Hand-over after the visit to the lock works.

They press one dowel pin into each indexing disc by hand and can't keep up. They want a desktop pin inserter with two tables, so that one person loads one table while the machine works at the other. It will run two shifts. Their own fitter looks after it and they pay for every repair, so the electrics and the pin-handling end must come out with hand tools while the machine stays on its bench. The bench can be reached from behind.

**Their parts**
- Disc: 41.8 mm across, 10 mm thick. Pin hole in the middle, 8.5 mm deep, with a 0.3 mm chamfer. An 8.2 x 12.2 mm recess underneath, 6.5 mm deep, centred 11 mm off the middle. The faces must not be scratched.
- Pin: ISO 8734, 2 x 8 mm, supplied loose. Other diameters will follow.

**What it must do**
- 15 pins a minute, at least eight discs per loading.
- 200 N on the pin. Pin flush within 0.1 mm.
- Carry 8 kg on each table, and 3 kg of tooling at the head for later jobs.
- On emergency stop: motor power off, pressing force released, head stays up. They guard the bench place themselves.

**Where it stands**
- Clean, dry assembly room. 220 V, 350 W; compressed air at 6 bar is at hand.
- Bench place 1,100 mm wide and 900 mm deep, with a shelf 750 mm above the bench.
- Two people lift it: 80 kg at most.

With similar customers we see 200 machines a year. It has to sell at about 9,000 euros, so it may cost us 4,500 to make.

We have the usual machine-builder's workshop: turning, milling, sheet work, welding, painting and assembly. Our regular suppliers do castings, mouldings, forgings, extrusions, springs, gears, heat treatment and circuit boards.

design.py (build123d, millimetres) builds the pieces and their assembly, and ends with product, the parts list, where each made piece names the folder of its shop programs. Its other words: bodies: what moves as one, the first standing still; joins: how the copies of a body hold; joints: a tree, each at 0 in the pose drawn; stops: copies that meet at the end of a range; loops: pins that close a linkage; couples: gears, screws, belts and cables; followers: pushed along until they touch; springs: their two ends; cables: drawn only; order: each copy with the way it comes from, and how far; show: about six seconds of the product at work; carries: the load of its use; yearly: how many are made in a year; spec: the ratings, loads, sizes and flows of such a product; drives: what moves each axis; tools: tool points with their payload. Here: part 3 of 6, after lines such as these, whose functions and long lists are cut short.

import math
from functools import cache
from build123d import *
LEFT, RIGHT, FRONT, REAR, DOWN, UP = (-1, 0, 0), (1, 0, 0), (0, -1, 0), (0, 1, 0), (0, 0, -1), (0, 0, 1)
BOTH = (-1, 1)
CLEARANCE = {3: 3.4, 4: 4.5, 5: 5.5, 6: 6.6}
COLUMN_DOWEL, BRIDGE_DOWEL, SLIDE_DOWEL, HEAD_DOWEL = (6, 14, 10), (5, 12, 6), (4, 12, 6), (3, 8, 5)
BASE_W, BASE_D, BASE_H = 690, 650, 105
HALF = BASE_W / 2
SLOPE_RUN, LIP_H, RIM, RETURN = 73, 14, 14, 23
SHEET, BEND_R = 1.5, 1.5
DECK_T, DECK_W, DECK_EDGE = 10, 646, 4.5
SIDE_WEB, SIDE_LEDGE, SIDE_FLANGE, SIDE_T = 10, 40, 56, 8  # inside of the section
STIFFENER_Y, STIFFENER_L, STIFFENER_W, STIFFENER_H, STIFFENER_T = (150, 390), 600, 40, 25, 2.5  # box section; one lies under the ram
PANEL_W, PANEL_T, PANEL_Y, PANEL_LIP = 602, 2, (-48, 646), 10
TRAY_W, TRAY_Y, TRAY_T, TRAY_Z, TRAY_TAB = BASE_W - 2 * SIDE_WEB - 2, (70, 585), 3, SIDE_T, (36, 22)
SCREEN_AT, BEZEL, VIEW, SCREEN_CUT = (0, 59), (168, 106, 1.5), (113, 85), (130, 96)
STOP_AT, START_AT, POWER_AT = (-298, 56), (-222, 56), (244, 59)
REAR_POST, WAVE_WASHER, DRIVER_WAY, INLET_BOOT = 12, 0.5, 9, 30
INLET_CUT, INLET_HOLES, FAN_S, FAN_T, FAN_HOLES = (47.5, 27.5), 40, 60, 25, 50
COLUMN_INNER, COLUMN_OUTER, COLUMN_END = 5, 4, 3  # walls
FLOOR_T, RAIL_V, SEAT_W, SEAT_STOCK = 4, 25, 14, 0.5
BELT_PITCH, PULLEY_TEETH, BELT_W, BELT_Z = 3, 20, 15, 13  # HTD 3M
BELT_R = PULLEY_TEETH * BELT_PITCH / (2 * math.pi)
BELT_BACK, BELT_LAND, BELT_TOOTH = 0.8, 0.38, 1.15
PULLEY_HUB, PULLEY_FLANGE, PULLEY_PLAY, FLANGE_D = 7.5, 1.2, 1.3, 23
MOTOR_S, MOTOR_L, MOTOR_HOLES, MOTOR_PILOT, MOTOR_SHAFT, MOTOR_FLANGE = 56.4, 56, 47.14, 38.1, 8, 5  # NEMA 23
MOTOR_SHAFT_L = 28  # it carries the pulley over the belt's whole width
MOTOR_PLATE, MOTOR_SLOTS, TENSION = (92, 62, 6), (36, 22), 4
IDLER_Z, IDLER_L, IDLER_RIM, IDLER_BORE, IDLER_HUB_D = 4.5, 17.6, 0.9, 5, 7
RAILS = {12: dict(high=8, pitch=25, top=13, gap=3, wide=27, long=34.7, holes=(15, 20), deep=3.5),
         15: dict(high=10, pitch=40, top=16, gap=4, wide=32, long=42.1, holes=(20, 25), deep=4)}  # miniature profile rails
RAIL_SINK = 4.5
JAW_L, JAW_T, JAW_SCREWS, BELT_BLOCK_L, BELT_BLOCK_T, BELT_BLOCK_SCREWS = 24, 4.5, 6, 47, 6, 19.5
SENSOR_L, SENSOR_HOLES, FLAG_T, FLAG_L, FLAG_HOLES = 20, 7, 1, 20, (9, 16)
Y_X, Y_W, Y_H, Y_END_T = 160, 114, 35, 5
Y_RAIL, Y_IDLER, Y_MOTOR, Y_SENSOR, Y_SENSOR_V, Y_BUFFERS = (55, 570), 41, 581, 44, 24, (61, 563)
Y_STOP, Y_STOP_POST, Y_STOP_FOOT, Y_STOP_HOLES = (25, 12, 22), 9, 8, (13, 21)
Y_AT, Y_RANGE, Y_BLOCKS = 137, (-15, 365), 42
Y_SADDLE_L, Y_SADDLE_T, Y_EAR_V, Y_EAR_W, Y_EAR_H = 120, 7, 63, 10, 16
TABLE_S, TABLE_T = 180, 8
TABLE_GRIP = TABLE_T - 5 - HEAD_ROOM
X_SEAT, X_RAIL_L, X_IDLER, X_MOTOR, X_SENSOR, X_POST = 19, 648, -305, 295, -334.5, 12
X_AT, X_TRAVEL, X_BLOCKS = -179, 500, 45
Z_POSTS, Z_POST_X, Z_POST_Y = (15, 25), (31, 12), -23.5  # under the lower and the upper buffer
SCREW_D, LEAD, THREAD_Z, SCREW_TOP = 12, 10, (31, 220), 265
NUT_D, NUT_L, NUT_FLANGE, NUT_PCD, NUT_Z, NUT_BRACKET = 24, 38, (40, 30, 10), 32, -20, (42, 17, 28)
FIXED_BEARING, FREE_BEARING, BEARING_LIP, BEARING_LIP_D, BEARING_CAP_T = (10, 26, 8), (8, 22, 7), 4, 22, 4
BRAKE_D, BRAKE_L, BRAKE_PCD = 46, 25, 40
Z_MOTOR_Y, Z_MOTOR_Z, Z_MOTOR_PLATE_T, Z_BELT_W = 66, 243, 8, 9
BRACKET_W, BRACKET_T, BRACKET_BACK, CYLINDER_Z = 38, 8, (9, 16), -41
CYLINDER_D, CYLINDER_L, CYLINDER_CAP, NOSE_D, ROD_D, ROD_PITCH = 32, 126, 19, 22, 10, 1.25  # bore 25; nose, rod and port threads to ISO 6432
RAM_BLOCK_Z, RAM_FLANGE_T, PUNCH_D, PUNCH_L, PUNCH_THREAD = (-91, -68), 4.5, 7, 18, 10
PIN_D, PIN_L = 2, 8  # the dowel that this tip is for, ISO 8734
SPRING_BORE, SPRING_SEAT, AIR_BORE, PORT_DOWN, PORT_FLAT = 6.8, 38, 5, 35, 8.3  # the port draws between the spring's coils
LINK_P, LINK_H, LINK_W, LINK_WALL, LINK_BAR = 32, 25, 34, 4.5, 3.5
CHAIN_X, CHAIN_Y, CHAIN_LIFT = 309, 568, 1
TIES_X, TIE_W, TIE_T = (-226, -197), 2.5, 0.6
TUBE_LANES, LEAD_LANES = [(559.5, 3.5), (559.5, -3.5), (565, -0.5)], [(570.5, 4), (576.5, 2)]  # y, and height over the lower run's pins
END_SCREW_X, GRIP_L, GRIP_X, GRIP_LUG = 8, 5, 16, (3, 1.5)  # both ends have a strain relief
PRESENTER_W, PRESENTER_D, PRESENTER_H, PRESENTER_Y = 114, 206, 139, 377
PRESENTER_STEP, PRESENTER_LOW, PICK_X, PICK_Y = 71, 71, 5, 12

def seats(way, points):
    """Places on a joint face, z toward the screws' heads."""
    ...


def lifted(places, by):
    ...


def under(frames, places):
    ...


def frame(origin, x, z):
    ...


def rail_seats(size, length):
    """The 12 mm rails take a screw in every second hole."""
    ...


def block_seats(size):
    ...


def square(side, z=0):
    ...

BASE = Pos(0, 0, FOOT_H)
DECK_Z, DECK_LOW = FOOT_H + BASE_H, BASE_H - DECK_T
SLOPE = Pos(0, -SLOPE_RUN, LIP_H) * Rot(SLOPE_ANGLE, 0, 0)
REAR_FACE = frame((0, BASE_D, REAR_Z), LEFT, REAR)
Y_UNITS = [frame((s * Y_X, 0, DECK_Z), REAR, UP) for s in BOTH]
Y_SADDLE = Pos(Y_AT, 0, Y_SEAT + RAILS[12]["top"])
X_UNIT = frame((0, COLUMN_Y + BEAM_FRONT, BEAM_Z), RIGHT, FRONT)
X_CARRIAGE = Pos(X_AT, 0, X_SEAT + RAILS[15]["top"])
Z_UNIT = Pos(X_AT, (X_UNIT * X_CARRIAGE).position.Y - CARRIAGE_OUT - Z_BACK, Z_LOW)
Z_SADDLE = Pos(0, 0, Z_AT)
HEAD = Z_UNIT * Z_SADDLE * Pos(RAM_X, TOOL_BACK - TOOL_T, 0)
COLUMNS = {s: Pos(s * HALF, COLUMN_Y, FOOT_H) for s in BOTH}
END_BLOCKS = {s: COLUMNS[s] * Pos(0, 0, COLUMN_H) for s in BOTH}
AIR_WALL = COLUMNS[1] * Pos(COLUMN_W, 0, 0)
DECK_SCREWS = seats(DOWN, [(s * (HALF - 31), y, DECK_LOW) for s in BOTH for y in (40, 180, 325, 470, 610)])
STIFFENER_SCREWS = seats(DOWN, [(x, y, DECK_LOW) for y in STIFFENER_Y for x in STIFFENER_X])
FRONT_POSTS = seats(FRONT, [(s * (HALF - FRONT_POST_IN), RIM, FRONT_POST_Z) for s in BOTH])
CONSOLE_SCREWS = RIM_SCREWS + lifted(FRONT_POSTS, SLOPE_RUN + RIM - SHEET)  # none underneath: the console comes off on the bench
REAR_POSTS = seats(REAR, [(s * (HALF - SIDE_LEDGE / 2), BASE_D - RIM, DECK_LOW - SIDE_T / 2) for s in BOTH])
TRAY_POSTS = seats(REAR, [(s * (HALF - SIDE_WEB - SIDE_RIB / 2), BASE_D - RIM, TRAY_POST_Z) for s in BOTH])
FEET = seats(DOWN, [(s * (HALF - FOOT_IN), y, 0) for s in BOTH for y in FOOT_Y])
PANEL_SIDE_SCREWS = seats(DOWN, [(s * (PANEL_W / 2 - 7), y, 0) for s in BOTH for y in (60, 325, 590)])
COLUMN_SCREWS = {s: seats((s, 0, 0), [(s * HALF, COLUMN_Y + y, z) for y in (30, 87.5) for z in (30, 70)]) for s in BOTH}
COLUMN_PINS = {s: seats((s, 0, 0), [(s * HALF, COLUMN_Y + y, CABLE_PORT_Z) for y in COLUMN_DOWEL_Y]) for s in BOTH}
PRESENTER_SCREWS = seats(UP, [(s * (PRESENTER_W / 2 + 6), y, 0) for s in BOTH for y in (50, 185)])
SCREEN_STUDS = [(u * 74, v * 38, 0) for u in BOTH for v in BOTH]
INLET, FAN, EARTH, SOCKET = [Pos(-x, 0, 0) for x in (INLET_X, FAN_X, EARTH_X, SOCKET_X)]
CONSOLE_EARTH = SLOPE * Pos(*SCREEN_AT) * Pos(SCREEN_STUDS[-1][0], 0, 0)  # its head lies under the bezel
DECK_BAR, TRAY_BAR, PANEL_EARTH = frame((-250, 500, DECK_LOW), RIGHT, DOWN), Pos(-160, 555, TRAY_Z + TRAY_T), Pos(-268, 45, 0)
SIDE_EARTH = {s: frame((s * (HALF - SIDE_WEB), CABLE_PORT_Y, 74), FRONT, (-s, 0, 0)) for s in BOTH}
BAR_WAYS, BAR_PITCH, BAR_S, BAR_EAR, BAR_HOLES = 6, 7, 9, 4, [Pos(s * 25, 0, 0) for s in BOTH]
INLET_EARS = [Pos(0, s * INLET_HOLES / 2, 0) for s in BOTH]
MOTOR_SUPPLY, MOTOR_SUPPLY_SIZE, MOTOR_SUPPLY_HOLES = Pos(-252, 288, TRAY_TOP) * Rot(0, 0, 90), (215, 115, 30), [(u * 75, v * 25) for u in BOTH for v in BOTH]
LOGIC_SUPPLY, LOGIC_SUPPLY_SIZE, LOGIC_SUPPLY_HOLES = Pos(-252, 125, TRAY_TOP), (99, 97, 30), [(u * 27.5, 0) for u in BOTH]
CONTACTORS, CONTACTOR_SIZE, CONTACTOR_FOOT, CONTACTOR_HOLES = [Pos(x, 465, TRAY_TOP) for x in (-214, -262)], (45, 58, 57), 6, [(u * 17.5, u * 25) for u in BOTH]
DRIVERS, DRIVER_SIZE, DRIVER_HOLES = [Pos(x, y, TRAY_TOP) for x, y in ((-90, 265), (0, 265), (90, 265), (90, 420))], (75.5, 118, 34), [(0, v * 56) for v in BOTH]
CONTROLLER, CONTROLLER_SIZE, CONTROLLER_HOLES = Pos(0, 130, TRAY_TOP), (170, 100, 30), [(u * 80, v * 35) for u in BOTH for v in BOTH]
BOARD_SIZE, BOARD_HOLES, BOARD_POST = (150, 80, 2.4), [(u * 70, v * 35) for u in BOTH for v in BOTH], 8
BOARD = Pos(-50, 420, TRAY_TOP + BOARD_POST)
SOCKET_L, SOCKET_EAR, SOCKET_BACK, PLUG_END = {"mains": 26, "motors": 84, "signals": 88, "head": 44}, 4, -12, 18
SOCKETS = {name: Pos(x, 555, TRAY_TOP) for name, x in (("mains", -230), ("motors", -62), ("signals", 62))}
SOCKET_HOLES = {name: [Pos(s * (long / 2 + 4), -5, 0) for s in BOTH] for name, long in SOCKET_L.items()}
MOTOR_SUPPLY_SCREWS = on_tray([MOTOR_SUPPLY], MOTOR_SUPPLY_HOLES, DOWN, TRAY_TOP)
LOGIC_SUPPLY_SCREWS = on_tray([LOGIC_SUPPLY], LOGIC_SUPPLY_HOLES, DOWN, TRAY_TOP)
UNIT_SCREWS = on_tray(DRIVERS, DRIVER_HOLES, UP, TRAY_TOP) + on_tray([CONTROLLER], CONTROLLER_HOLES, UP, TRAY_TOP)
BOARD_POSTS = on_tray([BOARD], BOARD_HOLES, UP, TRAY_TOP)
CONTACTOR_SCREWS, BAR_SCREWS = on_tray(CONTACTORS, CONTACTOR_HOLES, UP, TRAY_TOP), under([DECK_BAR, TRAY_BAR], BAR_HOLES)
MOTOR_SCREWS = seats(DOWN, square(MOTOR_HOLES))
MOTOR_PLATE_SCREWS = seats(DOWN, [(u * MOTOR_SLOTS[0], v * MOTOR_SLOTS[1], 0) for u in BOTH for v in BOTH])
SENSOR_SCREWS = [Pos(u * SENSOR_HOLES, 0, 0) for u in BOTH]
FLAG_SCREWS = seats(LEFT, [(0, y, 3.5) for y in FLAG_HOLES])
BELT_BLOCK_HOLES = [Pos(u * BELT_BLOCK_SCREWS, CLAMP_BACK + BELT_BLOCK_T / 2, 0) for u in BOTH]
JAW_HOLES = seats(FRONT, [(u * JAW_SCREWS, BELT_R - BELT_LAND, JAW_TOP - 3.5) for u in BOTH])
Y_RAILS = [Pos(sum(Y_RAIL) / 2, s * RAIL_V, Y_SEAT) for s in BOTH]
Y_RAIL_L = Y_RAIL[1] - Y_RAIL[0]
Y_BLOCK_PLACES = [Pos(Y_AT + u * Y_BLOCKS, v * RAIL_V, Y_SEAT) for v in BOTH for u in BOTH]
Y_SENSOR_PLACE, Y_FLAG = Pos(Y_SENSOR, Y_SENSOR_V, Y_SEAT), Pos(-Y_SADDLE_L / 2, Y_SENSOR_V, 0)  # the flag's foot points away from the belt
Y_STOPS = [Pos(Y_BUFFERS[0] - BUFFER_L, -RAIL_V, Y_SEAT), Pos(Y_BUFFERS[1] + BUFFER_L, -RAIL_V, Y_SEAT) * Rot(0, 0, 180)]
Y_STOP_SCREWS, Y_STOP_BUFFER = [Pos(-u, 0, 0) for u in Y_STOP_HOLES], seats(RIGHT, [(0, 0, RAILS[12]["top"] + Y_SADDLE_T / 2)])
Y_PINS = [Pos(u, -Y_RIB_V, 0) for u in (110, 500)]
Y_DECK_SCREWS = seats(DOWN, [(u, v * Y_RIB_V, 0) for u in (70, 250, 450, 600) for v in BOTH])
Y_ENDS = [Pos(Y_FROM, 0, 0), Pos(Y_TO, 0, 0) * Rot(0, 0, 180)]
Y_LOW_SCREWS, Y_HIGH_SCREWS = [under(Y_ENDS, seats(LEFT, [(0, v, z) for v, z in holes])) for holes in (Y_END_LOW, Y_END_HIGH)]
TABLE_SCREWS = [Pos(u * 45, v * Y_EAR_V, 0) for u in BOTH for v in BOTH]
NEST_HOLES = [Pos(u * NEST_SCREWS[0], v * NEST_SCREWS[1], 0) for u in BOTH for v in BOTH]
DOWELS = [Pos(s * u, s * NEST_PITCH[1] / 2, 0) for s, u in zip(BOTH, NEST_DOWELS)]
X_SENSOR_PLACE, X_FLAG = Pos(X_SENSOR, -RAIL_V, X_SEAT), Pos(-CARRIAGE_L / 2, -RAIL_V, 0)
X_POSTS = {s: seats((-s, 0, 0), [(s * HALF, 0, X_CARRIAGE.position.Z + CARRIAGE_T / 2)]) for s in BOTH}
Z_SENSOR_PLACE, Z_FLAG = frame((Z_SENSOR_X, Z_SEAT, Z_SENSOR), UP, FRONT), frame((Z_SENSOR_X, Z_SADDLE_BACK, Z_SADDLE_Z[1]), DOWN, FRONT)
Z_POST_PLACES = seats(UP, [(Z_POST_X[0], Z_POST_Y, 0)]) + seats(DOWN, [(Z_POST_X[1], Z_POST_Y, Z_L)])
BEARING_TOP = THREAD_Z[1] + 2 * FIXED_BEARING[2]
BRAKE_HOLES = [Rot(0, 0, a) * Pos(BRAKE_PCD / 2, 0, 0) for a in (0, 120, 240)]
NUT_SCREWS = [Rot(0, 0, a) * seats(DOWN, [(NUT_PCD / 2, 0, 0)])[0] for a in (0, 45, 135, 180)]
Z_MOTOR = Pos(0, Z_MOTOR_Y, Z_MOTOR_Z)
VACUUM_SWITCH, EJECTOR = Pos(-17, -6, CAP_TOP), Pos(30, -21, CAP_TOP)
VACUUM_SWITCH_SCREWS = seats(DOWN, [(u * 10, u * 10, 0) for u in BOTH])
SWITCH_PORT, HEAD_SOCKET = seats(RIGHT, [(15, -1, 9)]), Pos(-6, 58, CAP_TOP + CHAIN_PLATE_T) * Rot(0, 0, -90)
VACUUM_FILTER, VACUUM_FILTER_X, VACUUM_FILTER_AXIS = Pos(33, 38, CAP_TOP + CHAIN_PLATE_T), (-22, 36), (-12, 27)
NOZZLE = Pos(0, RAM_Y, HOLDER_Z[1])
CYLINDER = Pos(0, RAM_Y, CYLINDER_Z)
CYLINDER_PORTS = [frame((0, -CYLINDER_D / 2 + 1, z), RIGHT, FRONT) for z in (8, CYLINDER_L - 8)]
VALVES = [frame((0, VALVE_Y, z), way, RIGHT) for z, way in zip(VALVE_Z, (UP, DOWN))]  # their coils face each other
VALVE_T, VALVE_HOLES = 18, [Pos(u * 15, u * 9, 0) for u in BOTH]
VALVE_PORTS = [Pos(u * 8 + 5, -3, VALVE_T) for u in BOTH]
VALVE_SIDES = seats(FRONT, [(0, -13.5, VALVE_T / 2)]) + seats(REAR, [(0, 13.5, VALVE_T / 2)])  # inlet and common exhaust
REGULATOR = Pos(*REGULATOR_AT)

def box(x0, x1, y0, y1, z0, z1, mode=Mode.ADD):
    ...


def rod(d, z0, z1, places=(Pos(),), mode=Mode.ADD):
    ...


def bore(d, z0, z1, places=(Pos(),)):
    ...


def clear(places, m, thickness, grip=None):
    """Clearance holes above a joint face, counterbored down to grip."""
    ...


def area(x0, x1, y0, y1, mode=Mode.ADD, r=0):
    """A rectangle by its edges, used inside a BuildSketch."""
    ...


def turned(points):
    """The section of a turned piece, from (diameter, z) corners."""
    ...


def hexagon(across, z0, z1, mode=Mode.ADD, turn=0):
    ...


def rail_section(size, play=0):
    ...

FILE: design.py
@cache
def rail_block(size):
    r = RAILS[size]
    with BuildPart() as block:
        box(-r["long"] / 2, r["long"] / 2, 0.5 - r["wide"] / 2, r["wide"] / 2 - 0.5, r["gap"], r["top"] - 0.5)
        box(-0.32 * r["long"], 0.32 * r["long"], -r["wide"] / 2, r["wide"] / 2, r["gap"], r["top"])
        extrude(rail_section(size, 0.03), amount=r["long"], both=True, mode=Mode.SUBTRACT)
        bore(3, 0, -r["deep"], block_seats(size))
    return block.part


@cache
def make_motor():
    """Origin on the flange's face; the plug is at +x."""
    with BuildPart() as motor:
        box(-MOTOR_S / 2, MOTOR_S / 2, -MOTOR_S / 2, MOTOR_S / 2, -MOTOR_L, 0)
        chamfer(motor.edges().filter_by(Axis.Z), 2)
        for u in BOTH:  # the corners are cut away behind the flange
            for v in BOTH:
                box(u * (MOTOR_HOLES / 2 - 4.8), u * MOTOR_S, v * (MOTOR_HOLES / 2 - 4.8), v * MOTOR_S, -MOTOR_L, -MOTOR_FLANGE, Mode.SUBTRACT)
        rod(MOTOR_PILOT, 0, 1.6)
        box(0, MOTOR_S / 2 + 5, -8, 8, 2 - MOTOR_L, 10 - MOTOR_L)
        bore(5.1, 0, MOTOR_FLANGE, MOTOR_SCREWS)
        bore(MOTOR_SHAFT + 0.1, -12, 1.6)
        bore(36.2, 11.9 - MOTOR_L, -11.9)
    return motor.part


@cache
def make_rotor():
    with BuildPart() as rotor:
        rod(MOTOR_SHAFT, -12, MOTOR_SHAFT_L)
        rod(36, 12 - MOTOR_L, -12)
        box(MOTOR_SHAFT / 2 - 0.5, MOTOR_SHAFT, -4, 4, 3, MOTOR_SHAFT_L, Mode.SUBTRACT)
    return rotor.part


def hub_middle(width):
    return -(width + PULLEY_PLAY) / 2 - PULLEY_FLANGE - PULLEY_HUB / 2


def pulley_section():
    tip = BELT_R - BELT_LAND
    with BuildSketch() as section:
        Circle(tip)
        with PolarLocations(tip, PULLEY_TEETH, start_angle=180 / PULLEY_TEETH):
            SlotOverall(2.6, 2.1, mode=Mode.SUBTRACT)
    return section.sketch


@cache
def pulley(width, flanged=True):
    """Origin on the belt's middle; the hub is below."""
    face = (width + PULLEY_PLAY) / 2
    with BuildPart() as part:
        extrude(pulley_section(), amount=face, both=True)
        for s in BOTH * flanged:
            rod(FLANGE_D, s * face, s * (face + PULLEY_FLANGE))
        rod(16, -face, hub_middle(width) - PULLEY_HUB / 2)
        bore(MOTOR_SHAFT, -30, 30)
        bore(4, 0, -5, seats(RIGHT, [(8, 0, hub_middle(width))]))
    return part.part


def make_idler_pulley():
    with BuildPart() as idler:
        extrude(pulley_section(), amount=IDLER_L)
        for z in (0, IDLER_L - IDLER_RIM):
            rod(FLANGE_D, z, z + IDLER_RIM)
        bore(IDLER_HUB_D + 0.1, 0, IDLER_L)
    return idler.part


@cache
def belt(centres, width):
    """An endless belt round a pulley at the origin and a wheel at -centres."""
    def spot(s, h):
        r, half = BELT_R + h, math.pi * BELT_R
        if s < centres:
            return -s, r
        if s < centres + half:
            return -centres - r * math.sin((s - centres) / BELT_R), r * math.cos((s - centres) / BELT_R)
        if s < 2 * centres + half:
            return s - 2 * centres - half, -r
        return r * math.sin((s - 2 * centres - half) / BELT_R), -r * math.cos((s - 2 * centres - half) / BELT_R)

    tooth = [(-0.95, 0), (-0.4, BELT_TOOTH), (0.4, BELT_TOOTH), (0.95, 0)]
    count = round(2 * centres / BELT_PITCH) + PULLEY_TEETH
    back = Pos(-centres / 2, 0) * SlotCenterToCenter(centres, 2 * (BELT_R + BELT_BACK))
    teeth = Wire.make_polygon([spot((k + 0.5) * BELT_PITCH + u, -BELT_LAND - h) for k in range(count) for u, h in tooth])
    return extrude(Pos(0, 0, -width / 2) * Face(back.wire(), [teeth]), amount=width, dir=UP, clean=False)


def make_ball_screw():
    low, top = THREAD_Z
    free, fixed = FREE_BEARING[0], FIXED_BEARING[0]
    with BuildPart() as screw:
        revolve(turned([(0, -FREE_BEARING[2] - 0.5), (free, -FREE_BEARING[2] - 0.5), (free, -0.5), (fixed, -0.5), (fixed, low), (SCREW_D, low), (SCREW_D, top), (fixed, top), (fixed, BEARING_TOP + 8),
                        (MOTOR_SHAFT, BEARING_TOP + 8), (MOTOR_SHAFT, SCREW_TOP), (0, SCREW_TOP)]), Axis.Z)
        box(-4, 4, MOTOR_SHAFT / 2 - 0.5, 6, BEARING_TOP + 9, SCREW_TOP, Mode.SUBTRACT)  # flats for pulley and brake
        box(-6, 6, fixed / 2 - 0.8, 6, -0.5, 16, Mode.SUBTRACT)
    return screw.part


def make_ball_nut():
    d, flats, thick = NUT_FLANGE
    with BuildPart() as part:
        with BuildSketch():
            Circle(d / 2)
            Rectangle(d, flats, mode=Mode.INTERSECT)
        extrude(amount=-thick)
        rod(NUT_D, 0, NUT_L - thick)
        bore(SCREW_D, -thick, NUT_L)
        clear(NUT_SCREWS, 4, thick)
    return part.part


def make_brake():
    with BuildPart() as brake:
        rod(BRAKE_D, 0, 3)
        rod(BRAKE_D, 7, BRAKE_L)
        rod(5, 3, 7, BRAKE_HOLES)
        bore(15.2, 0, BRAKE_L)
        bore(3.2, 0, BRAKE_L, BRAKE_HOLES)
    return brake.part


def make_brake_disc():
    with BuildPart() as disc:
        rod(32, 3.2, 6.8)
        rod(15, 2, 12)
        with BuildSketch():
            Circle(FIXED_BEARING[0] / 2 + 0.01)
            area(-6, 6, FIXED_BEARING[0] / 2 - 0.79, 6, Mode.SUBTRACT)
        extrude(amount=12, mode=Mode.SUBTRACT)
    return disc.part


@cache
def make_home_sensor():
    with BuildPart() as sensor:
        box(-SENSOR_L / 2, SENSOR_L / 2, -6.5, 6.5, 0, 3)
        for s in BOTH:
            box(-3, 3, s * 2.5, s * 6.5, 3, 16)
        bore(3.2, 0, 3, SENSOR_SCREWS)
    return sensor.part


def link_cheeks(x, outer):
    """Thins the walls round a pin to their outer or their inner half."""
    middle, side = (LINK_W - LINK_WALL) / 2, [Pos(x, 0, 0) * Rot(90 * s, 0, 0) for s in BOTH]
    if outer:
        bore(LINK_H + 0.6, LINK_W / 2 - LINK_WALL, middle + 0.1, side)
        bore(8.2, middle, LINK_W, side)
    else:
        bore(LINK_H + 0.6, middle - 0.1, LINK_W, side)
        rod(8, middle - 0.1, LINK_W / 2, side)


def link_walls(outline):
    for s in BOTH:
        extrude(Plane.XZ.offset(s * (LINK_W - LINK_WALL) / 2) * outline, amount=LINK_WALL / 2, both=True)


@cache
def make_chain_link():
    """Origin on its first pin; it bends toward -z."""
    r, inside = LINK_H / 2, LINK_W / 2 - LINK_WALL
    with BuildSketch() as outline:
        Polygon((0, r), (0, 0), (0.45 * r, -r), (LINK_P - 0.45 * r, -r), (LINK_P, 0), (LINK_P, r), align=None)
        with Locations((0, 0), (LINK_P, 0)):
            Circle(r)
    with BuildPart() as link:
        link_walls(outline.sketch)
        link_cheeks(0, outer=False)
        link_cheeks(LINK_P, outer=True)
        box(2, LINK_P - 2, -inside, inside, r - LINK_BAR, r)
        box(9, LINK_P - 9, -inside, inside, -r, LINK_BAR - r)
    return link.part


GRIP_SIDES = [place for s in BOTH for place in seats((0, s, 0), [(0, s * (LINK_W / 2 - LINK_WALL), 0)])]


def chain_end(drop, outer):
    r = LINK_H / 2
    with BuildSketch() as outline:
        Circle(r)
        Polygon((0, r), (12, r), (22, 0), (22, -drop), (0, -drop), align=None)
    with BuildPart() as end:
        link_walls(outline.sketch)
        link_cheeks(0, outer)
        box(END_SCREW_X - 4.5, 22, LINK_WALL - LINK_W / 2, LINK_W / 2 - LINK_WALL, -drop, 3 - drop)
        bore(CLEARANCE[3], -drop, 3 - drop, [Pos(END_SCREW_X, s * 8, 0) for s in BOTH])
        bore(GRIP_LUG[0], 0, LINK_WALL, under([Pos(GRIP_X, 0, 0)], GRIP_SIDES))
    return end.part


def make_cable_grip():
    """A slit rubber block that snaps into each end of the chain, and grips every lead and tube."""
    with BuildPart() as grip:
        Box(GRIP_L, LINK_W - 2 * LINK_WALL, LINK_H - 2 * LINK_BAR)
        rod(GRIP_LUG[0], 0, GRIP_LUG[1], GRIP_SIDES)
        for d, lanes in ((6, TUBE_LANES), (5, LEAD_LANES)):
            bore(d, -GRIP_L, GRIP_L, seats(RIGHT, [(0, y - CHAIN_Y, up) for y, up in lanes]))
    return grip.part


def make_cylinder():
    """Origin on the shoulder behind the nose; the rod points down."""
    cap, top = CYLINDER_CAP, CYLINDER_L
    with BuildPart() as body:
        revolve(turned([(ROD_D + 0.1, -18), (NOSE_D, -18), (NOSE_D, 0), (CYLINDER_D, 0), (CYLINDER_D, cap), (CYLINDER_D - 1.5, cap), (CYLINDER_D - 1.5, top - cap), (CYLINDER_D, top - cap), (CYLINDER_D, top),
                        (NOSE_D - 1, top), (NOSE_D - 1, top + 25), (NOSE_D - 5, top + 27), (0, top + 27), (0, top - cap), (25, top - cap), (25, 14), (ROD_D + 0.1, 14)]), Axis.Z)
        for z in (cap + 1, top - cap - 1):  # the barrel is rolled into both caps
            with Locations((0, 0, z)):
                Torus((CYLINDER_D - 1.5) / 2, 0.8, mode=Mode.SUBTRACT)
        with Locations(*[(0, 0, top + 4.5 + 1.5 * k) for k in range(10)]):  # the rear mounting thread, as rings
            Torus((NOSE_D - 1) / 2, 0.5, mode=Mode.SUBTRACT)
        for s in BOTH:  # the rear eye
            box(s * 8, s * 12, -12, 12, top + 4, top + 28, Mode.SUBTRACT)
        bore(8, -12, 12, [Pos(0, 0, top + 16) * Rot(0, 90, 0)])
        for port in CYLINDER_PORTS:
            bore(14, 0, 2, [port])
            bore(9.73, 0, -5, [port])
        bore(2, 0, -9, CYLINDER_PORTS)  # the air ways to both sides of the piston
        bore(2, 8, top - 8, [Pos(0, 9 - CYLINDER_D / 2, 0)])
    return body.part


ROD_END = RAM_BLOCK_Z[0] + PUNCH_THREAD - CYLINDER_Z


def make_piston_rod():
    top = CYLINDER_L - CYLINDER_CAP
    with BuildPart() as part:
        rod(ROD_D, ROD_END, top)
        rod(24.9, top - 30, top)
    return part.part

# ---------------------------------------------------------------- air parts, bought
@cache
def make_collar():
    """The release collar of a push-in fitting."""
    with BuildPart() as collar:
        revolve(turned([(6, -4), (8.4, -4), (8.4, -3), (7.4, -3), (7.4, 0), (11.5, 0), (11.5, 3), (6, 3)]), Axis.Z)
    return collar.part


def collar_seats(places):
    bore(6, 0, -11, places)
    bore(7.45, 0, -3, places)
    bore(8.5, -3, -4.05, places)


def elbow(thread, body, high, out):
    """A push-in elbow on its port: the tube leaves along x."""
    with BuildPart() as part:
        rod(thread, -4, 0)
        rod(body, 0, high + body / 2)
        rod(body - 1, 0, out, [Pos(0, 0, high) * Rot(0, 90, 0)])
        bore(2, -4, high)
        bore(6, 0, out, [Pos(0, 0, high) * Rot(0, 90, 0)])
    return part.part


THROTTLE_MOUTH, THROTTLE_TOP = Pos(21, 0, 9) * Rot(0, 90, 0), 15.5


def make_throttle():
    with BuildPart() as throttle:
        add(elbow(9.73, 13, 9, 21))
        collar_seats([THROTTLE_MOUTH])
        bore(4, THROTTLE_TOP - 3, THROTTLE_TOP)
    return throttle.part


def make_throttle_needle():
    with BuildPart() as needle:
        rod(4, -3, 0)
        hexagon(8, 0, 3)
        rod(4, 3, 7)
        rod(8, 7, 11)
    return needle.part


def make_push_in_fitting():
    with BuildPart() as fitting:
        revolve(turned([(2, -4), (5, -4), (5, 0), (10, 0), (10, 7), (8.5, 7), (8.5, 8.5), (11.5, 8.5), (11.5, 11), (6, 11), (6, 2), (2, 2)]), Axis.Z)
    return fitting.part


def make_switch_fitting():
    with BuildPart() as fitting:
        revolve(turned([(2, -4), (5, -4), (5, 0), (8, 0), (8, 9), (6.5, 9), (6.5, 10), (9, 10), (9, 12), (4, 12), (4, 2), (2, 2)]), Axis.Z)
    return fitting.part


def make_silencer():
    with BuildPart() as silencer:
        hexagon(8, 0, 4)
        rod(5, -4, 0)
        bore(2.5, -4, 3)
    return silencer.part


@cache
def make_valve():
    with BuildPart() as valve:
        box(-22, 22, -13.5, 13.5, 0, VALVE_T)
        bore(3.3, 0, VALVE_T, VALVE_HOLES)
        bore(5, 0, -5, VALVE_PORTS + VALVE_SIDES)
    return valve.part


@cache
def make_valve_coil():
    with BuildPart() as coil:
        box(-27, -22, -11, 11, 0, VALVE_T)
        box(-46, -28, -11, 11, 0, 22)
        rod(12, -48, -22, [Pos(0, 0, 11) * Rot(0, 90, 0)])
    return coil.part


REGULATOR_OUTLETS = [Pos(x, 29, -9) for x in (-7, 7)]
REGULATOR_INLET = Pos(8, -30, -4)


def make_regulator():
    """Origin on the shoulder that bears on the bracket."""
    with BuildPart() as body:
        with BuildSketch():
            RectangleRounded(40, 40, 9)
        extrude(amount=-42)
        revolve(turned([(0, 0), (30, 0), (30, 10), (27, 10), (28, 14), (26, 42), (23, 44), (0, 44)]), Axis.Z)
        rod(14, 20, 28, [Pos(0, 0, -20) * Rot(0, 90, 0)])
        rod(42, 27, 48, [Pos(0, 0, -20) * Rot(0, 90, 0)])  # gauge
        box(-14, 14, 20, 35, -28, -14)  # outlet tee
        rod(12, -14, 0, REGULATOR_OUTLETS)
        box(0, 16, -30, -20, -30, -16)  # inlet elbow
        rod(16, -28, 0, [REGULATOR_INLET])
        collar_seats(REGULATOR_OUTLETS + [REGULATOR_INLET])
        bore(32, -42, -36)
    return body.part


def make_filter_bowl():
    with BuildPart() as bowl:
        revolve(turned([(32, 6), (32, 0), (34, 0), (34, -42), (26, -52), (10, -54), (10, -63), (0, -63), (0, -51), (24, -49), (29, -41), (29, 6)]), Axis.Z)
    return bowl.part


EJECTOR_MOUTHS = [Pos(11, 0, 9) * Rot(0, -90, 0), Pos(52, -14, 9) * Rot(90, 0, 0)]
EJECTOR_TAP = Pos(10, 14, 9) * Rot(0, -90, 0)  # a 4 mm branch of the vacuum port, for the switch


def make_ejector():
    """Origin on its lug's screw; it lies along x."""
    axis = [Pos(0, 0, 9) * Rot(0, 90, 0)]
    with BuildPart() as body:
        box(-5, 20, -4.5, 4.5, 0, 3)
        rod(14, 11, 28, axis)
        rod(8, 28, 45, axis)
        rod(11, 45, 56, axis)
        rod(11, -19.5, 0, EJECTOR_MOUTHS[1:])
        rod(9, -17, 0, [EJECTOR_TAP])
        branch = [Pos(22, 0, 9) * Rot(-90, 0, 0)]
        rod(7, 0, 14, branch)
        collar_seats(EJECTOR_MOUTHS)
        bore(4, 0, -13.5, [EJECTOR_TAP])
        bore(2.5, 0, 14, branch)
        bore(3, 11, 24, axis)
        bore(CLEARANCE[3], 0, 3)
    return body.part


def make_vacuum_filter():
    """Origin on the screw of its clip."""
    (left, right), (y, z) = VACUUM_FILTER_X, VACUUM_FILTER_AXIS
    axis = [Pos(0, y, z) * Rot(0, 90, 0)]
    with BuildPart() as body:
        box(-5, 5, y - 4, 5, 0, 2.5)
        box(-5, 5, y - 4, y + 4, 0, z)
        rod(11, left, right, axis)
        rod(16, left + 4, left + 17, axis)
        rod(14, left + 17, right - 14, axis)
        bore(CLEARANCE[3], 0, 2.5)
    return body.part


def make_cable_tie():
    half, r = LINK_W / 2, LINK_H / 2
    with BuildPart() as tie:
        with BuildSketch(Plane.YZ):
            hold = Polygon((-half, -r), (half, -r), (half, r), (8, 29.5), (2, 29.5), (-half, r), align=None)
            offset(amount=TIE_T)
            add(hold, mode=Mode.SUBTRACT)
        extrude(amount=TIE_W / 2, both=True)
        box(-2.2, 2.2, half, half + 4, 2, 6.5)
    return tie.part


def make_vacuum_switch():
    with BuildPart() as switch:
        box(-15, 15, -15, 15, 0, 20)
        box(-11, 11, -15, -14.5, 4, 16, Mode.SUBTRACT)
        bore(3, 0, -5, VACUUM_SWITCH_SCREWS)
        bore(5, 0, -5, SWITCH_PORT)
    return switch.part


def make_switch_display():
    with BuildPart() as display:
        box(-10.5, 10.5, -15, -14.5, 4.5, 15.5)
        for u in BOTH:
            for z in (5.5, 10.5):
                box(u * 1, u * 9.5, -15, -14.5, z, z + 4, Mode.SUBTRACT)
    return display.part


# ---------------------------------------------------------------- presenter, bought; origin on its seat, under its front
PRESENTER_SIDE, PRESENTER_FOOT, PRESENTER_LID = 3, 8, (106, 162)
PRESENTER_EYES = [Pos(x, 4.5, PRESENTER_LOW) for x in (-27, 22)]
PRESENTER_KEYS = seats(FRONT, [(x, PRESENTER_STEP, 105) for x in (11, 22, 37, 29.5)])  # three keys and a lamp


def presenter_outline(proud):
    step, top = PRESENTER_STEP - proud, PRESENTER_H + proud
    with BuildSketch(Plane.YZ) as outline:
        Polygon((0, PRESENTER_FOOT), (PRESENTER_D, PRESENTER_FOOT), (PRESENTER_D, top), (step + 9, top), (step, top - 6), (step, PRESENTER_LOW + proud), (0, PRESENTER_LOW + proud), align=None)
    return outline.sketch


def make_presenter_body():
    with BuildPart() as body:
        extrude(presenter_outline(0), amount=PRESENTER_W / 2 - PRESENTER_SIDE, both=True)
        box(-PRESENTER_W, PRESENTER_W, *PRESENTER_LID, PRESENTER_H - 1.5, PRESENTER_H, Mode.SUBTRACT)
        box(-14, 14, 0, 4, 44, PRESENTER_LOW, Mode.SUBTRACT)  # window of the separator
        box(-12, 12, 1, 4, 46, 67)
        box(-4, 4, 0, 8, 57, PRESENTER_LOW, Mode.SUBTRACT)
        bore(2.5, 0, -2, seats(FRONT, [(u * 8.5, 1, z) for u in BOTH for z in (50, 61)]))
        bore(3, 0, -6, PRESENTER_EYES)
        box(PICK_X - 16, PICK_X + 10, PRESENTER_STEP, PRESENTER_STEP + 12, PRESENTER_LOW, PRESENTER_LOW + 15, Mode.SUBTRACT)  # the rail comes out here
        box(9, 40, PRESENTER_STEP, PRESENTER_STEP + 1, 112, 129, Mode.SUBTRACT)  # seat of the display
        heads = seats(FRONT, [(x, 0, 23.5) for x in (-28, -2, 24)] + [(24, PRESENTER_STEP, 90)])
        rod(7, 0, 2, heads)
        bore(3, 0.5, 2, heads)
        rod(6, 1, 2, PRESENTER_KEYS[:3])
        rod(3, 0, 1.5, PRESENTER_KEYS)
    return body.part


def make_presenter_frame():
    half = PRESENTER_W / 2
    with BuildPart() as part:
        for s in BOTH:
            extrude(Pos(s * (half - PRESENTER_SIDE / 2), 0, 0) * presenter_outline(1), amount=PRESENTER_SIDE / 2, both=True)
        box(-half, half, 3, PRESENTER_D, 0, PRESENTER_FOOT)
        for lug in PRESENTER_SCREWS:
            x, y, _ = lug.position
            box(math.copysign(half, x), x + math.copysign(5, x), y - 9, y + 9, 0, 4)
        with BuildSketch():  # the pick point is set into the nozzle's plane in these
            with Locations(*[tuple(lug.position)[:2] for lug in PRESENTER_SCREWS]):
                SlotCenterToCenter(6, CLEARANCE[4], rotation=90)
        extrude(amount=4, mode=Mode.SUBTRACT)
        for s in BOTH:  # the screws of the side plates
            rod(5, 0, 1, seats((s, 0, 0), [(s * half, y, z) for y, z in ((15, 30), (55, 63), (88, 79), (88, 131), (196, 15))]))
        with BuildSketch(Plane.YZ):  # finger notches beside the lid
            area(*PRESENTER_LID, PRESENTER_H - 5, PRESENTER_H + 10, r=5)
        extrude(amount=half, both=True, mode=Mode.SUBTRACT)
        box(-half - 0.5, -half, 58, 126, 12, 55)  # side cover
        box(32, half, 178, 190, PRESENTER_H, PRESENTER_H + 3)  # its switch
    return part.part


def make_presenter_lid():
    with BuildPart() as lid:
        box(PRESENTER_SIDE - PRESENTER_W / 2, PRESENTER_W / 2 - PRESENTER_SIDE, *PRESENTER_LID, PRESENTER_H - 1.5, PRESENTER_H)
        bore(16, PRESENTER_H - 2, PRESENTER_H, [Pos(-33, 134, 0)])
    return lid.part


def make_presenter_rail():
    low, track = PRESENTER_LOW, (PIN_D + 0.1) / 2
    with BuildPart() as part:
        box(-34, 30, 0, 34, low, low + 2)  # pick plate
        box(PICK_X - 14, PICK_X + 10, 25, PRESENTER_STEP, low, low + 7)
        box(PICK_X - 16, PICK_X + 10, PRESENTER_STEP, PRESENTER_STEP + 12, low, low + 7)
        with BuildSketch(Plane.YZ.offset(PICK_X)):  # the rail's hold-down
            Polygon((27, low), (PRESENTER_STEP, low), (PRESENTER_STEP, low + 23), (48, low + 23), (27, low + 17), align=None)
        extrude(amount=4.5, both=True)
        box(PICK_X - track, PICK_X + track, PICK_Y - track, 60, low + 0.5, low + 25, Mode.SUBTRACT)
        bore(3.2, 0, 2, PRESENTER_EYES)
    return part.part


def make_presenter_counter():
    with BuildPart() as part:
        box(4, 45, PRESENTER_STEP - 1, PRESENTER_STEP, 98, 130)
        box(11, 38, 0, PRESENTER_STEP, 114, 127, Mode.SUBTRACT)
        bore(3, 0, 1, PRESENTER_KEYS)
    return part.part


def make_presenter_display():
    with BuildPart() as part:
        box(11, 38, PRESENTER_STEP - 1.2, PRESENTER_STEP, 114, 127)
        box(9, 40, PRESENTER_STEP, PRESENTER_STEP + 1, 112, 129)
    return part.part


def make_presenter_eye():
    """One side of the light barrier across the pick point."""
    with BuildPart() as part:
        box(-4.5, 4.5, -4.5, 4.5, 2, 8)
        chamfer(part.edges().group_by(Axis.Z)[-1], 1)
        rod(3, -5, 2)
    return part.part


# ---------------------------------------------------------------- controls and electrics, bought
def make_screen_bezel():
    with BuildPart() as bezel:
        with BuildSketch():
            RectangleRounded(*BEZEL[:2], 4)
            Rectangle(*VIEW, mode=Mode.SUBTRACT)
        extrude(amount=BEZEL[2])
        rod(3, 0, -7, [Pos(p) for p in SCREEN_STUDS])
    return bezel.part


def make_screen():
    with BuildPart() as screen:
        box(-VIEW[0] / 2, VIEW[0] / 2, -VIEW[1] / 2, VIEW[1] / 2, 0, 1)
        box(1.5 - SCREEN_CUT[0] / 2, SCREEN_CUT[0] / 2 - 1.5, 1.5 - SCREEN_CUT[1] / 2, SCREEN_CUT[1] / 2 - 1.5, -12, 0)
        box(-50, 50, -25, 25, -22, -12)
    return screen.part


def make_stop_button():
    with BuildPart() as button:
        revolve(turned([(0, -14), (22, -14), (22, 0), (29, 0), (29, 7), (24, 9), (24, 17), (37, 19), (38, 20), (38, 26), (36, 28), (30, 28.5), (29, 27.7), (27, 28.6), (0, 29.5)]), Axis.Z)
    return button.part


def make_stop_contacts():
    with BuildPart() as block:
        box(-15, 15, -15, 15, 0, 14)
        box(-15, 15, -20, 20, 14, 40)
        bore(22, 0, 13)
    return block.part


def make_start_button():
    with BuildPart() as button:
        revolve(turned([(0, -32), (18, -32), (18, -20), (22, -20), (22, 0), (27, 0), (27, 3), (25, 5), (23, 5), (23, 3), (24, 3), (24, 2), (0, 2)]), Axis.Z)
    return button.part


def make_start_cap():
    with BuildPart() as cap:
        rod(23.9, 2, 3)
        rod(22.9, 3, 6)
    return cap.part


def make_power_switch():
    with BuildPart() as switch:
        box(-9.5, 9.5, -9.5, 9.5, 0, 9)
        rod(16, -16, 0)
        rod(13, -28, -16)
        box(-7.5, 7.5, -7.5, 7.5, 5, 9, Mode.SUBTRACT)
    return switch.part


def make_power_lens():
    with BuildPart() as lens:
        box(-7.4, 7.4, -7.4, 7.4, 5, 11)
    return lens.part


def make_inlet():
    with BuildPart() as inlet:
        with BuildSketch():
            RectangleRounded(52, 50, 4)
        extrude(amount=3)
        box(-23, 23, -13.2, 13.2, -INLET_BOOT, 0)  # the boot covers its tabs
        box(-21, 3, -8, 8, -14, 3, Mode.SUBTRACT)  # IEC 60320 C14
        for x, y in ((-16, -2), (-9, 2), (-2, -2)):
            box(x - 1, x + 1, y - 2, y + 2, -14, -1)
        box(8, 20, -9, 9, 3, 6)
        bore(CLEARANCE[3], 0, 3, INLET_EARS)
    return inlet.part


def make_fan():
    with BuildPart() as fan:
        with BuildSketch():
            RectangleRounded(FAN_S, FAN_S, 4)
            Circle(28.5, mode=Mode.SUBTRACT)
            Circle(13)
            with PolarLocations(20, 7):
                Rectangle(19, 5, rotation=20)
        extrude(amount=-FAN_T)
        bore(CLEARANCE[4], 0, -FAN_T, [Pos(p) for p in square(FAN_HOLES)])
    return fan.part


def make_socket():
    with BuildPart() as socket:
        revolve(turned([(0, -12), (12, -12), (12, 0), (15, 0), (15, 2), (12, 2), (12, 8), (9.5, 8), (9.5, 0), (0, 0)]), Axis.Z)
    return socket.part


def make_plug():
    with BuildPart() as plug:
        revolve(turned([(12, 2), (15, 2), (15, 11), (13, 11), (13, 24), (8, 32), (0, 32), (0, 8), (12, 8)]), Axis.Z)
    return plug.part


def supply(size, holes, m):
    long, wide, high = size
    with BuildPart() as case:
        Box(long, wide, high, align=(Align.CENTER, Align.CENTER, Align.MIN))
        box(long / 2 - 15, long / 2, 2 - wide / 2, wide / 2 - 2, 14, high, Mode.SUBTRACT)  # the terminal strip
        with Locations((-8, 0, high)):
            with GridLocations(8, 1, int(long // 12), 1):
                Box(3, wide - 30, 2, mode=Mode.SUBTRACT)
        bore(m, 0, 4.5, [Pos(x, y) for x, y in holes])
    return case.part


def make_contactor():
    wide, long, high = CONTACTOR_SIZE
    with BuildPart() as contactor:
        box(-wide / 2, wide / 2, -long / 2, long / 2, 0, CONTACTOR_FOOT)
        box(-wide / 2, wide / 2, -21, 21, 0, high - 7)
        box(-wide / 2, wide / 2, -10, 10, 0, high)
        bore(6, high - 9, high, [Pos(9 * k, v * 15.5, 0) for k in range(-2, 3) for v in BOTH])  # terminal screws
        bore(CLEARANCE[4], 0, CONTACTOR_FOOT, [Pos(x, y) for x, y in CONTACTOR_HOLES])
    return contactor.part


def bar_way(k):
    return (k - (BAR_WAYS - 1) / 2) * BAR_PITCH


def make_earth_bar():
    half = BAR_WAYS * BAR_PITCH / 2
    with BuildPart() as bar:
        box(-half - 9, half + 9, -BAR_S / 2, BAR_S / 2, 0, BAR_EAR)
        box(-half, half, -BAR_S / 2, BAR_S / 2, 0, BAR_S)
        rod(5.5, BAR_S, BAR_S + 2.5, [Pos(bar_way(k), 0, 0) for k in range(BAR_WAYS)])  # one screw to each wire
        bore(3.5, -BAR_S, BAR_S, seats(REAR, [(bar_way(k), 0, BAR_S / 2) for k in range(BAR_WAYS)]))
        clear(BAR_HOLES, 4, BAR_EAR)
    return bar.part


def plug_tongue(half, mode):
    box(1.5 - half, half - 1.5, -1, 6, 3, 10, mode)
    box(4 - half, 7 - half, -1, 6, 10, 12, mode)  # its key
    with BuildSketch(Plane.YZ) as latch:  # ramped both ways, so that a hand can draw it
        Polygon((-1, 10), (3, 10), (2, 10.6), align=None)
    extrude(latch.sketch, amount=2, both=True, mode=mode)


def harness_socket(name):
    """The plug comes from +y."""
    half = SOCKET_L[name] / 2
    with BuildPart() as socket:
        box(-half - 8, half + 8, -10, 0, 0, SOCKET_EAR)
        box(-half, half, SOCKET_BACK, 6, 0, 14)
        plug_tongue(half, Mode.SUBTRACT)
        clear(SOCKET_HOLES[name], 3, SOCKET_EAR)
    return socket.part


def harness_plug(name):
    half = SOCKET_L[name] / 2
    with BuildPart() as plug:
        box(-half, half, 6, PLUG_END, 1, 15)
        plug_tongue(half, Mode.ADD)
    return plug.part


def make_driver():
    wide, long, high = DRIVER_SIZE
    with BuildPart() as driver:
        box(-wide / 2, wide / 2, -long / 2, long / 2, 0, 3)
        box(-wide / 2, 25, -50, 50, 3, high)
        box(25, wide / 2, -45, 45, 3, 18)  # plug-in terminals
        bore(CLEARANCE[3], 0, 3, [Pos(x, y) for x, y in DRIVER_HOLES])
    return driver.part


def make_controller():
    long, wide, high = CONTROLLER_SIZE
    with BuildPart() as controller:
        box(-long / 2, long / 2, -wide / 2, wide / 2, 0, 3)
        box(-75, 75, -40, 40, 3, high)
        box(-70, 70, -wide / 2, wide / 2, 3, 16)  # plug-in terminals
        bore(CLEARANCE[3], 0, 3, [Pos(x, y) for x, y in CONTROLLER_HOLES])
    return controller.part


# ---------------------------------------------------------------- where the copies stand
def on_base(places, by=0):
    return under([BASE], lifted(places, by))


def on_y(places, by=0):
    return under(Y_UNITS, lifted(places, by))


def on_x(places, by=0):
    return under([X_UNIT], lifted(places, by))


def on_z(places, by=0):
    return under([Z_UNIT], lifted(places, by))


def on_head(places, by=0):
    return under([HEAD], lifted(places, by))


def pressed_in(places, dowel):
    return lifted(places, -dowel[2])


def behind(place, thick=SHEET):
    """The back of a panel, looking inward."""
    return place * Pos(0, 0, -thick) * Rot(180, 0, 0)


OWN = [Pos()]
CONTROLS = {name: BASE * SLOPE * Pos(*at) for name, at in (("screen", SCREEN_AT), ("stop", STOP_AT), ("start", START_AT), ("power", POWER_AT))}
REAR_WALL = BASE * REAR_FACE
Y_SADDLES, TABLES = on_y([Y_SADDLE]), on_y([Y_SADDLE], Y_EAR_H)
NESTS = lifted(TABLES, TABLE_T)
# The three belt slides in turn: Y1, Y2, X
DRIVE_ENDS = on_y([Pos(Y_MOTOR, 0, 0)]) + on_x([Pos(X_MOTOR, 0, 0)])
IDLER_ENDS = on_y([Pos(Y_IDLER, 0, 0)]) + on_x([Pos(X_IDLER, 0, 0)])
CLAMPS = on_y([Pos(Y_AT, 0, BELT_Z)]) + on_x([Pos(X_AT, 0, BELT_Z)])
MOTORS = lifted(DRIVE_ENDS, -MOTOR_PLATE[2]) + on_z([Z_MOTOR * Rot(0, 0, 90)])
Z_PULLEY_Z = Z_MOTOR_Z + 2 + PULLEY_HUB / 2 - hub_middle(Z_BELT_W)
Z_PULLEYS = on_z([Pos(0, y, Z_PULLEY_Z) * Rot(0, 0, 90) for y in (Z_MOTOR_Y, 0)])
FIXED_BEARINGS = on_z([Pos(0, 0, THREAD_Z[1] + k * FIXED_BEARING[2]) for k in (0, 1)])
FREE_BEARING_PLACE = on_z(OWN, -FREE_BEARING[2] - 0.5)
SENSORS = on_y([Y_SENSOR_PLACE]) + on_x([X_SENSOR_PLACE]) + on_z([Z_SENSOR_PLACE])
FLAGS = under(Y_SADDLES, [Y_FLAG]) + on_x([X_CARRIAGE * X_FLAG]) + on_z([Z_SADDLE * Z_FLAG])
BALL_NUT = on_z([Z_SADDLE], NUT_Z)
THROTTLES = on_head(under([CYLINDER], CYLINDER_PORTS))
NOZZLE_PORT = on_head([NOZZLE * frame((PORT_FLAT, 0, -PORT_DOWN), UP, RIGHT)])
EJECTOR_ENDS = on_z(under([EJECTOR], EJECTOR_MOUTHS))
VALVE_PLACES, REGULATOR_PLACE = under([AIR_WALL], VALVES), [AIR_WALL * REGULATOR]
FITTINGS = under(VALVE_PLACES[:1], VALVE_PORTS) + under(VALVE_PLACES[1:], VALVE_PORTS[:1]) + [valve * inlet for valve, inlet in zip(VALVE_PLACES, VALVE_SIDES)]
EARTH_STUDS = [behind(REAR_WALL * EARTH, 0), behind(BASE * CONSOLE_EARTH, 0), BASE * PANEL_EARTH * Pos(0, 0, -PANEL_T)]
# One lead to a tag. The inlet's earth has the first tag and nut to itself; then the lead to the earth bar, the console, the bottom panel and both sides
EARTH_TAGS = [EARTH_STUDS[k] * Pos(0, 0, z) for k, z in ((0, SHEET), (0, SHEET + 4), (1, SHEET), (2, PANEL_T))] + on_base(SIDE_EARTH.values())
HARNESS = {**{name: BASE * place for name, place in SOCKETS.items()}, "head": Z_UNIT * HEAD_SOCKET}

PLACES = {
    # base
    "Deck": on_base(OWN, BASE_H),
    "Left side": on_base([Pos(-HALF, 0, 0)]),
    "Right side": on_base([Pos(HALF, 0, 0)]),
    "Deck screw": on_base(DECK_SCREWS, SIDE_T),
    "Stiffener": on_base([Pos(0, y, DECK_LOW - STIFFENER_H / 2) * Rot(180, 0, 0) for y in STIFFENER_Y]),
    "Stiffener screw": on_base(STIFFENER_SCREWS, STIFFENER_T),
    "Console": on_base(OWN),
    "Cheek": on_base([Pos(x, 0, 0) * Plane.YZ.location for x in (-HALF, HALF - SHEET)]),
    "Rear cover": on_base([Pos(0, BASE_D, 0)]),
    "Front post washer": on_base(FRONT_POSTS),
    "Front post": on_base(FRONT_POSTS, WAVE_WASHER),
    "Console screw": on_base(CONSOLE_SCREWS, SHEET),
    "Rear post washer": on_base(REAR_POSTS) + on_base(TRAY_POSTS, TRAY_T),
    "Rear post": on_base(REAR_POSTS, WAVE_WASHER),
    "Rear screw": on_base(REAR_POSTS + TRAY_POSTS, RIM),
    "Bottom panel": on_base(OWN),
    "Panel screw": on_base(PANEL_SIDE_SCREWS, PANEL_T),
    "Foot": on_base(FEET),
    "Tray": on_base(OWN, TRAY_Z),
    "Tray post": on_base(TRAY_POSTS, TRAY_T + WAVE_WASHER),
    # electrics
    "Motor supply": on_base([MOTOR_SUPPLY]),
    "Motor supply screw": on_base(MOTOR_SUPPLY_SCREWS, TRAY_T),
    "Logic supply": on_base([LOGIC_SUPPLY]),
    "Logic supply screw": on_base(LOGIC_SUPPLY_SCREWS, TRAY_T),
    "Contactor": on_base(CONTACTORS),
    "Contactor screw": on_base(CONTACTOR_SCREWS, CONTACTOR_FOOT),
    "Driver": on_base(DRIVERS),
    "Controller": on_base([CONTROLLER]),
    "Unit screw": on_base(UNIT_SCREWS, 3),
    "Board post": on_base(BOARD_POSTS),
    "Interface board": on_base([BOARD]),
    "Board screw": on_base(BOARD_POSTS, BOARD_POST + BOARD_SIZE[2]),
    "Screen bezel": [CONTROLS["screen"]],
    "Screen": [CONTROLS["screen"]],
    "Screen nut": [behind(CONTROLS["screen"] * Pos(p)) for p in SCREEN_STUDS],
    "Stop button": [CONTROLS["stop"]],
    "Stop contacts": [behind(CONTROLS["stop"])],
    "Start button": [CONTROLS["start"]],
    "Start cap": [CONTROLS["start"]],
    "Start nut": [behind(CONTROLS["start"])],
    "Power switch": [CONTROLS["power"]],
    "Power lens": [CONTROLS["power"]],
    "Power nut": [behind(CONTROLS["power"])],
    "Inlet": [REAR_WALL * INLET],
    "Inlet screw": lifted(under([REAR_WALL * INLET], INLET_EARS), 3),
    "Inlet nut": [behind(p) for p in under([REAR_WALL * INLET], INLET_EARS)],
    "Earth stud": EARTH_STUDS,
    "Earth nut": lifted(EARTH_TAGS[:4], 0.8),
    "Earth tag": EARTH_TAGS,
    "Earth screw": lifted(EARTH_TAGS[4:], 0.8),
    "Earth bar": on_base([DECK_BAR, TRAY_BAR]),
    "Earth bar screw": on_base(BAR_SCREWS, BAR_EAR),
    "Mains socket": [HARNESS["mains"]],
    "Mains plug": [HARNESS["mains"]],
    "Motor socket": [HARNESS["motors"]],
    "Motor plug": [HARNESS["motors"]],
    "Signal socket": [HARNESS["signals"]],
    "Signal plug": [HARNESS["signals"]],
    "Head socket": [HARNESS["head"]],
    "Head plug": [HARNESS["head"]],
    "Harness screw": [place * hole for name, place in HARNESS.items() for hole in lifted(SOCKET_HOLES[name], SOCKET_EAR)],
    "Fan": lifted([REAR_WALL * FAN], -SHEET),
    "Fan screw": [REAR_WALL * FAN * Pos(p) for p in square(FAN_HOLES)],
    "Fan nut": [behind(REAR_WALL * FAN * Pos(p), SHEET + FAN_T) for p in square(FAN_HOLES)],
    "Presenter socket": [REAR_WALL * SOCKET],
    "Presenter plug": [REAR_WALL * SOCKET],
    "Socket nut": [behind(REAR_WALL * SOCKET)],
    # belt slides: Y1, Y2 and X, and what Z shares with them
    "Motor": MOTORS,
    "Rotor": MOTORS,
    "Motor plate": MOTORS[:3],
    "Motor screw": under(MOTORS[:3], lifted(MOTOR_SCREWS, MOTOR_FLANGE)),
    "Motor plate screw": under(DRIVE_ENDS, lifted(MOTOR_PLATE_SCREWS, MOTOR_PLATE[2])),
    "Pulley": lifted(DRIVE_ENDS, BELT_Z),
    "Pulley screw": [p * seats(RIGHT, [(MOTOR_SHAFT / 2 + 3.5, 0, hub_middle(w))])[0] for places, w in ((lifted(DRIVE_ENDS, BELT_Z), BELT_W), (Z_PULLEYS, Z_BELT_W)) for p in places],
    "Idler stud": IDLER_ENDS,
    "Idler shim": lifted(IDLER_ENDS, FLOOR_T),
    "Idler nut": [behind(p, 0) for p in IDLER_ENDS],
    "Idler pulley": lifted(IDLER_ENDS, IDLER_Z),
    "Idler hub": lifted(IDLER_ENDS, IDLER_Z),
    "Belt jaw": CLAMPS,
    "Jaw screw": under(CLAMPS, lifted(JAW_HOLES, JAW_T)),
    "Belt block screw": under(Y_SADDLES, lifted(BELT_BLOCK_HOLES, 5)) + on_x(under([X_CARRIAGE], BELT_BLOCK_HOLES), 4.5),
    "Home sensor": SENSORS,
    "Sensor screw": under(SENSORS, lifted(SENSOR_SCREWS, 3)),
    "Home flag": FLAGS,
    "Flag screw": under(FLAGS, lifted(FLAG_SCREWS, FLAG_T)),
    "Buffer": on_y(under(Y_STOPS, Y_STOP_BUFFER)) + on_x(X_POSTS[-1] + X_POSTS[1], X_POST) + on_z([p * Pos(0, 0, high) for p, high in zip(Z_POST_PLACES, Z_POSTS)]),
    "X buffer post": on_x(X_POSTS[-1] + X_POSTS[1]),
    "Lower buffer post": on_z(Z_POST_PLACES[:1]),
    "Upper buffer post": on_z(Z_POST_PLACES[1:]),
    # Y tables
    "Y housing": Y_UNITS,
    "Y housing screw": on_y(Y_DECK_SCREWS, DECK_T),
    "Y housing dowel": on_y(pressed_in(Y_PINS, SLIDE_DOWEL)),
    "Y stop": on_y(Y_STOPS),
    "Y stop screw": on_y(under(Y_STOPS, Y_STOP_SCREWS), Y_STOP_FOOT),
    "Y rail": on_y(Y_RAILS),
    "Y rail screw": on_y(under(Y_RAILS, rail_seats(12, Y_RAIL_L)), RAILS[12]["high"] - RAIL_SINK),

    "Y rail block": on_y(Y_BLOCK_PLACES),
    "Y belt": lifted(DRIVE_ENDS[:2], BELT_Z),
    "Y belt block": CLAMPS[:2],
    "Y saddle": Y_SADDLES,
    "Y saddle screw": on_y(under(Y_BLOCK_PLACES, block_seats(12)), 5),
    "Y cover": on_y(OWN, Y_H),
    "Y end plate": on_y(Y_ENDS),
    "Y end screw": on_y(Y_LOW_SCREWS, Y_END_T),
    "Y cover screw": on_y(Y_HIGH_SCREWS, Y_END_T),
    "Table plate": TABLES,
    "Table screw": under(TABLES, lifted(TABLE_SCREWS, TABLE_GRIP)),
    "Nest dowel": under(TABLES, lifted(DOWELS, 1)),
    "Nest": NESTS,
    "Nest screw": under(NESTS, lifted(NEST_HOLES, 3.3)),
    # bridge and X slide
    "Left column": [COLUMNS[-1]],
    "Right column": [COLUMNS[1]],
    "Column screw": on_base(COLUMN_SCREWS[-1] + COLUMN_SCREWS[1], COLUMN_INNER),
    "Column dowel": on_base(pressed_in(COLUMN_PINS[-1] + COLUMN_PINS[1], COLUMN_DOWEL)),
    "Left end block": [END_BLOCKS[-1]],
    "Right end block": [END_BLOCKS[1]],
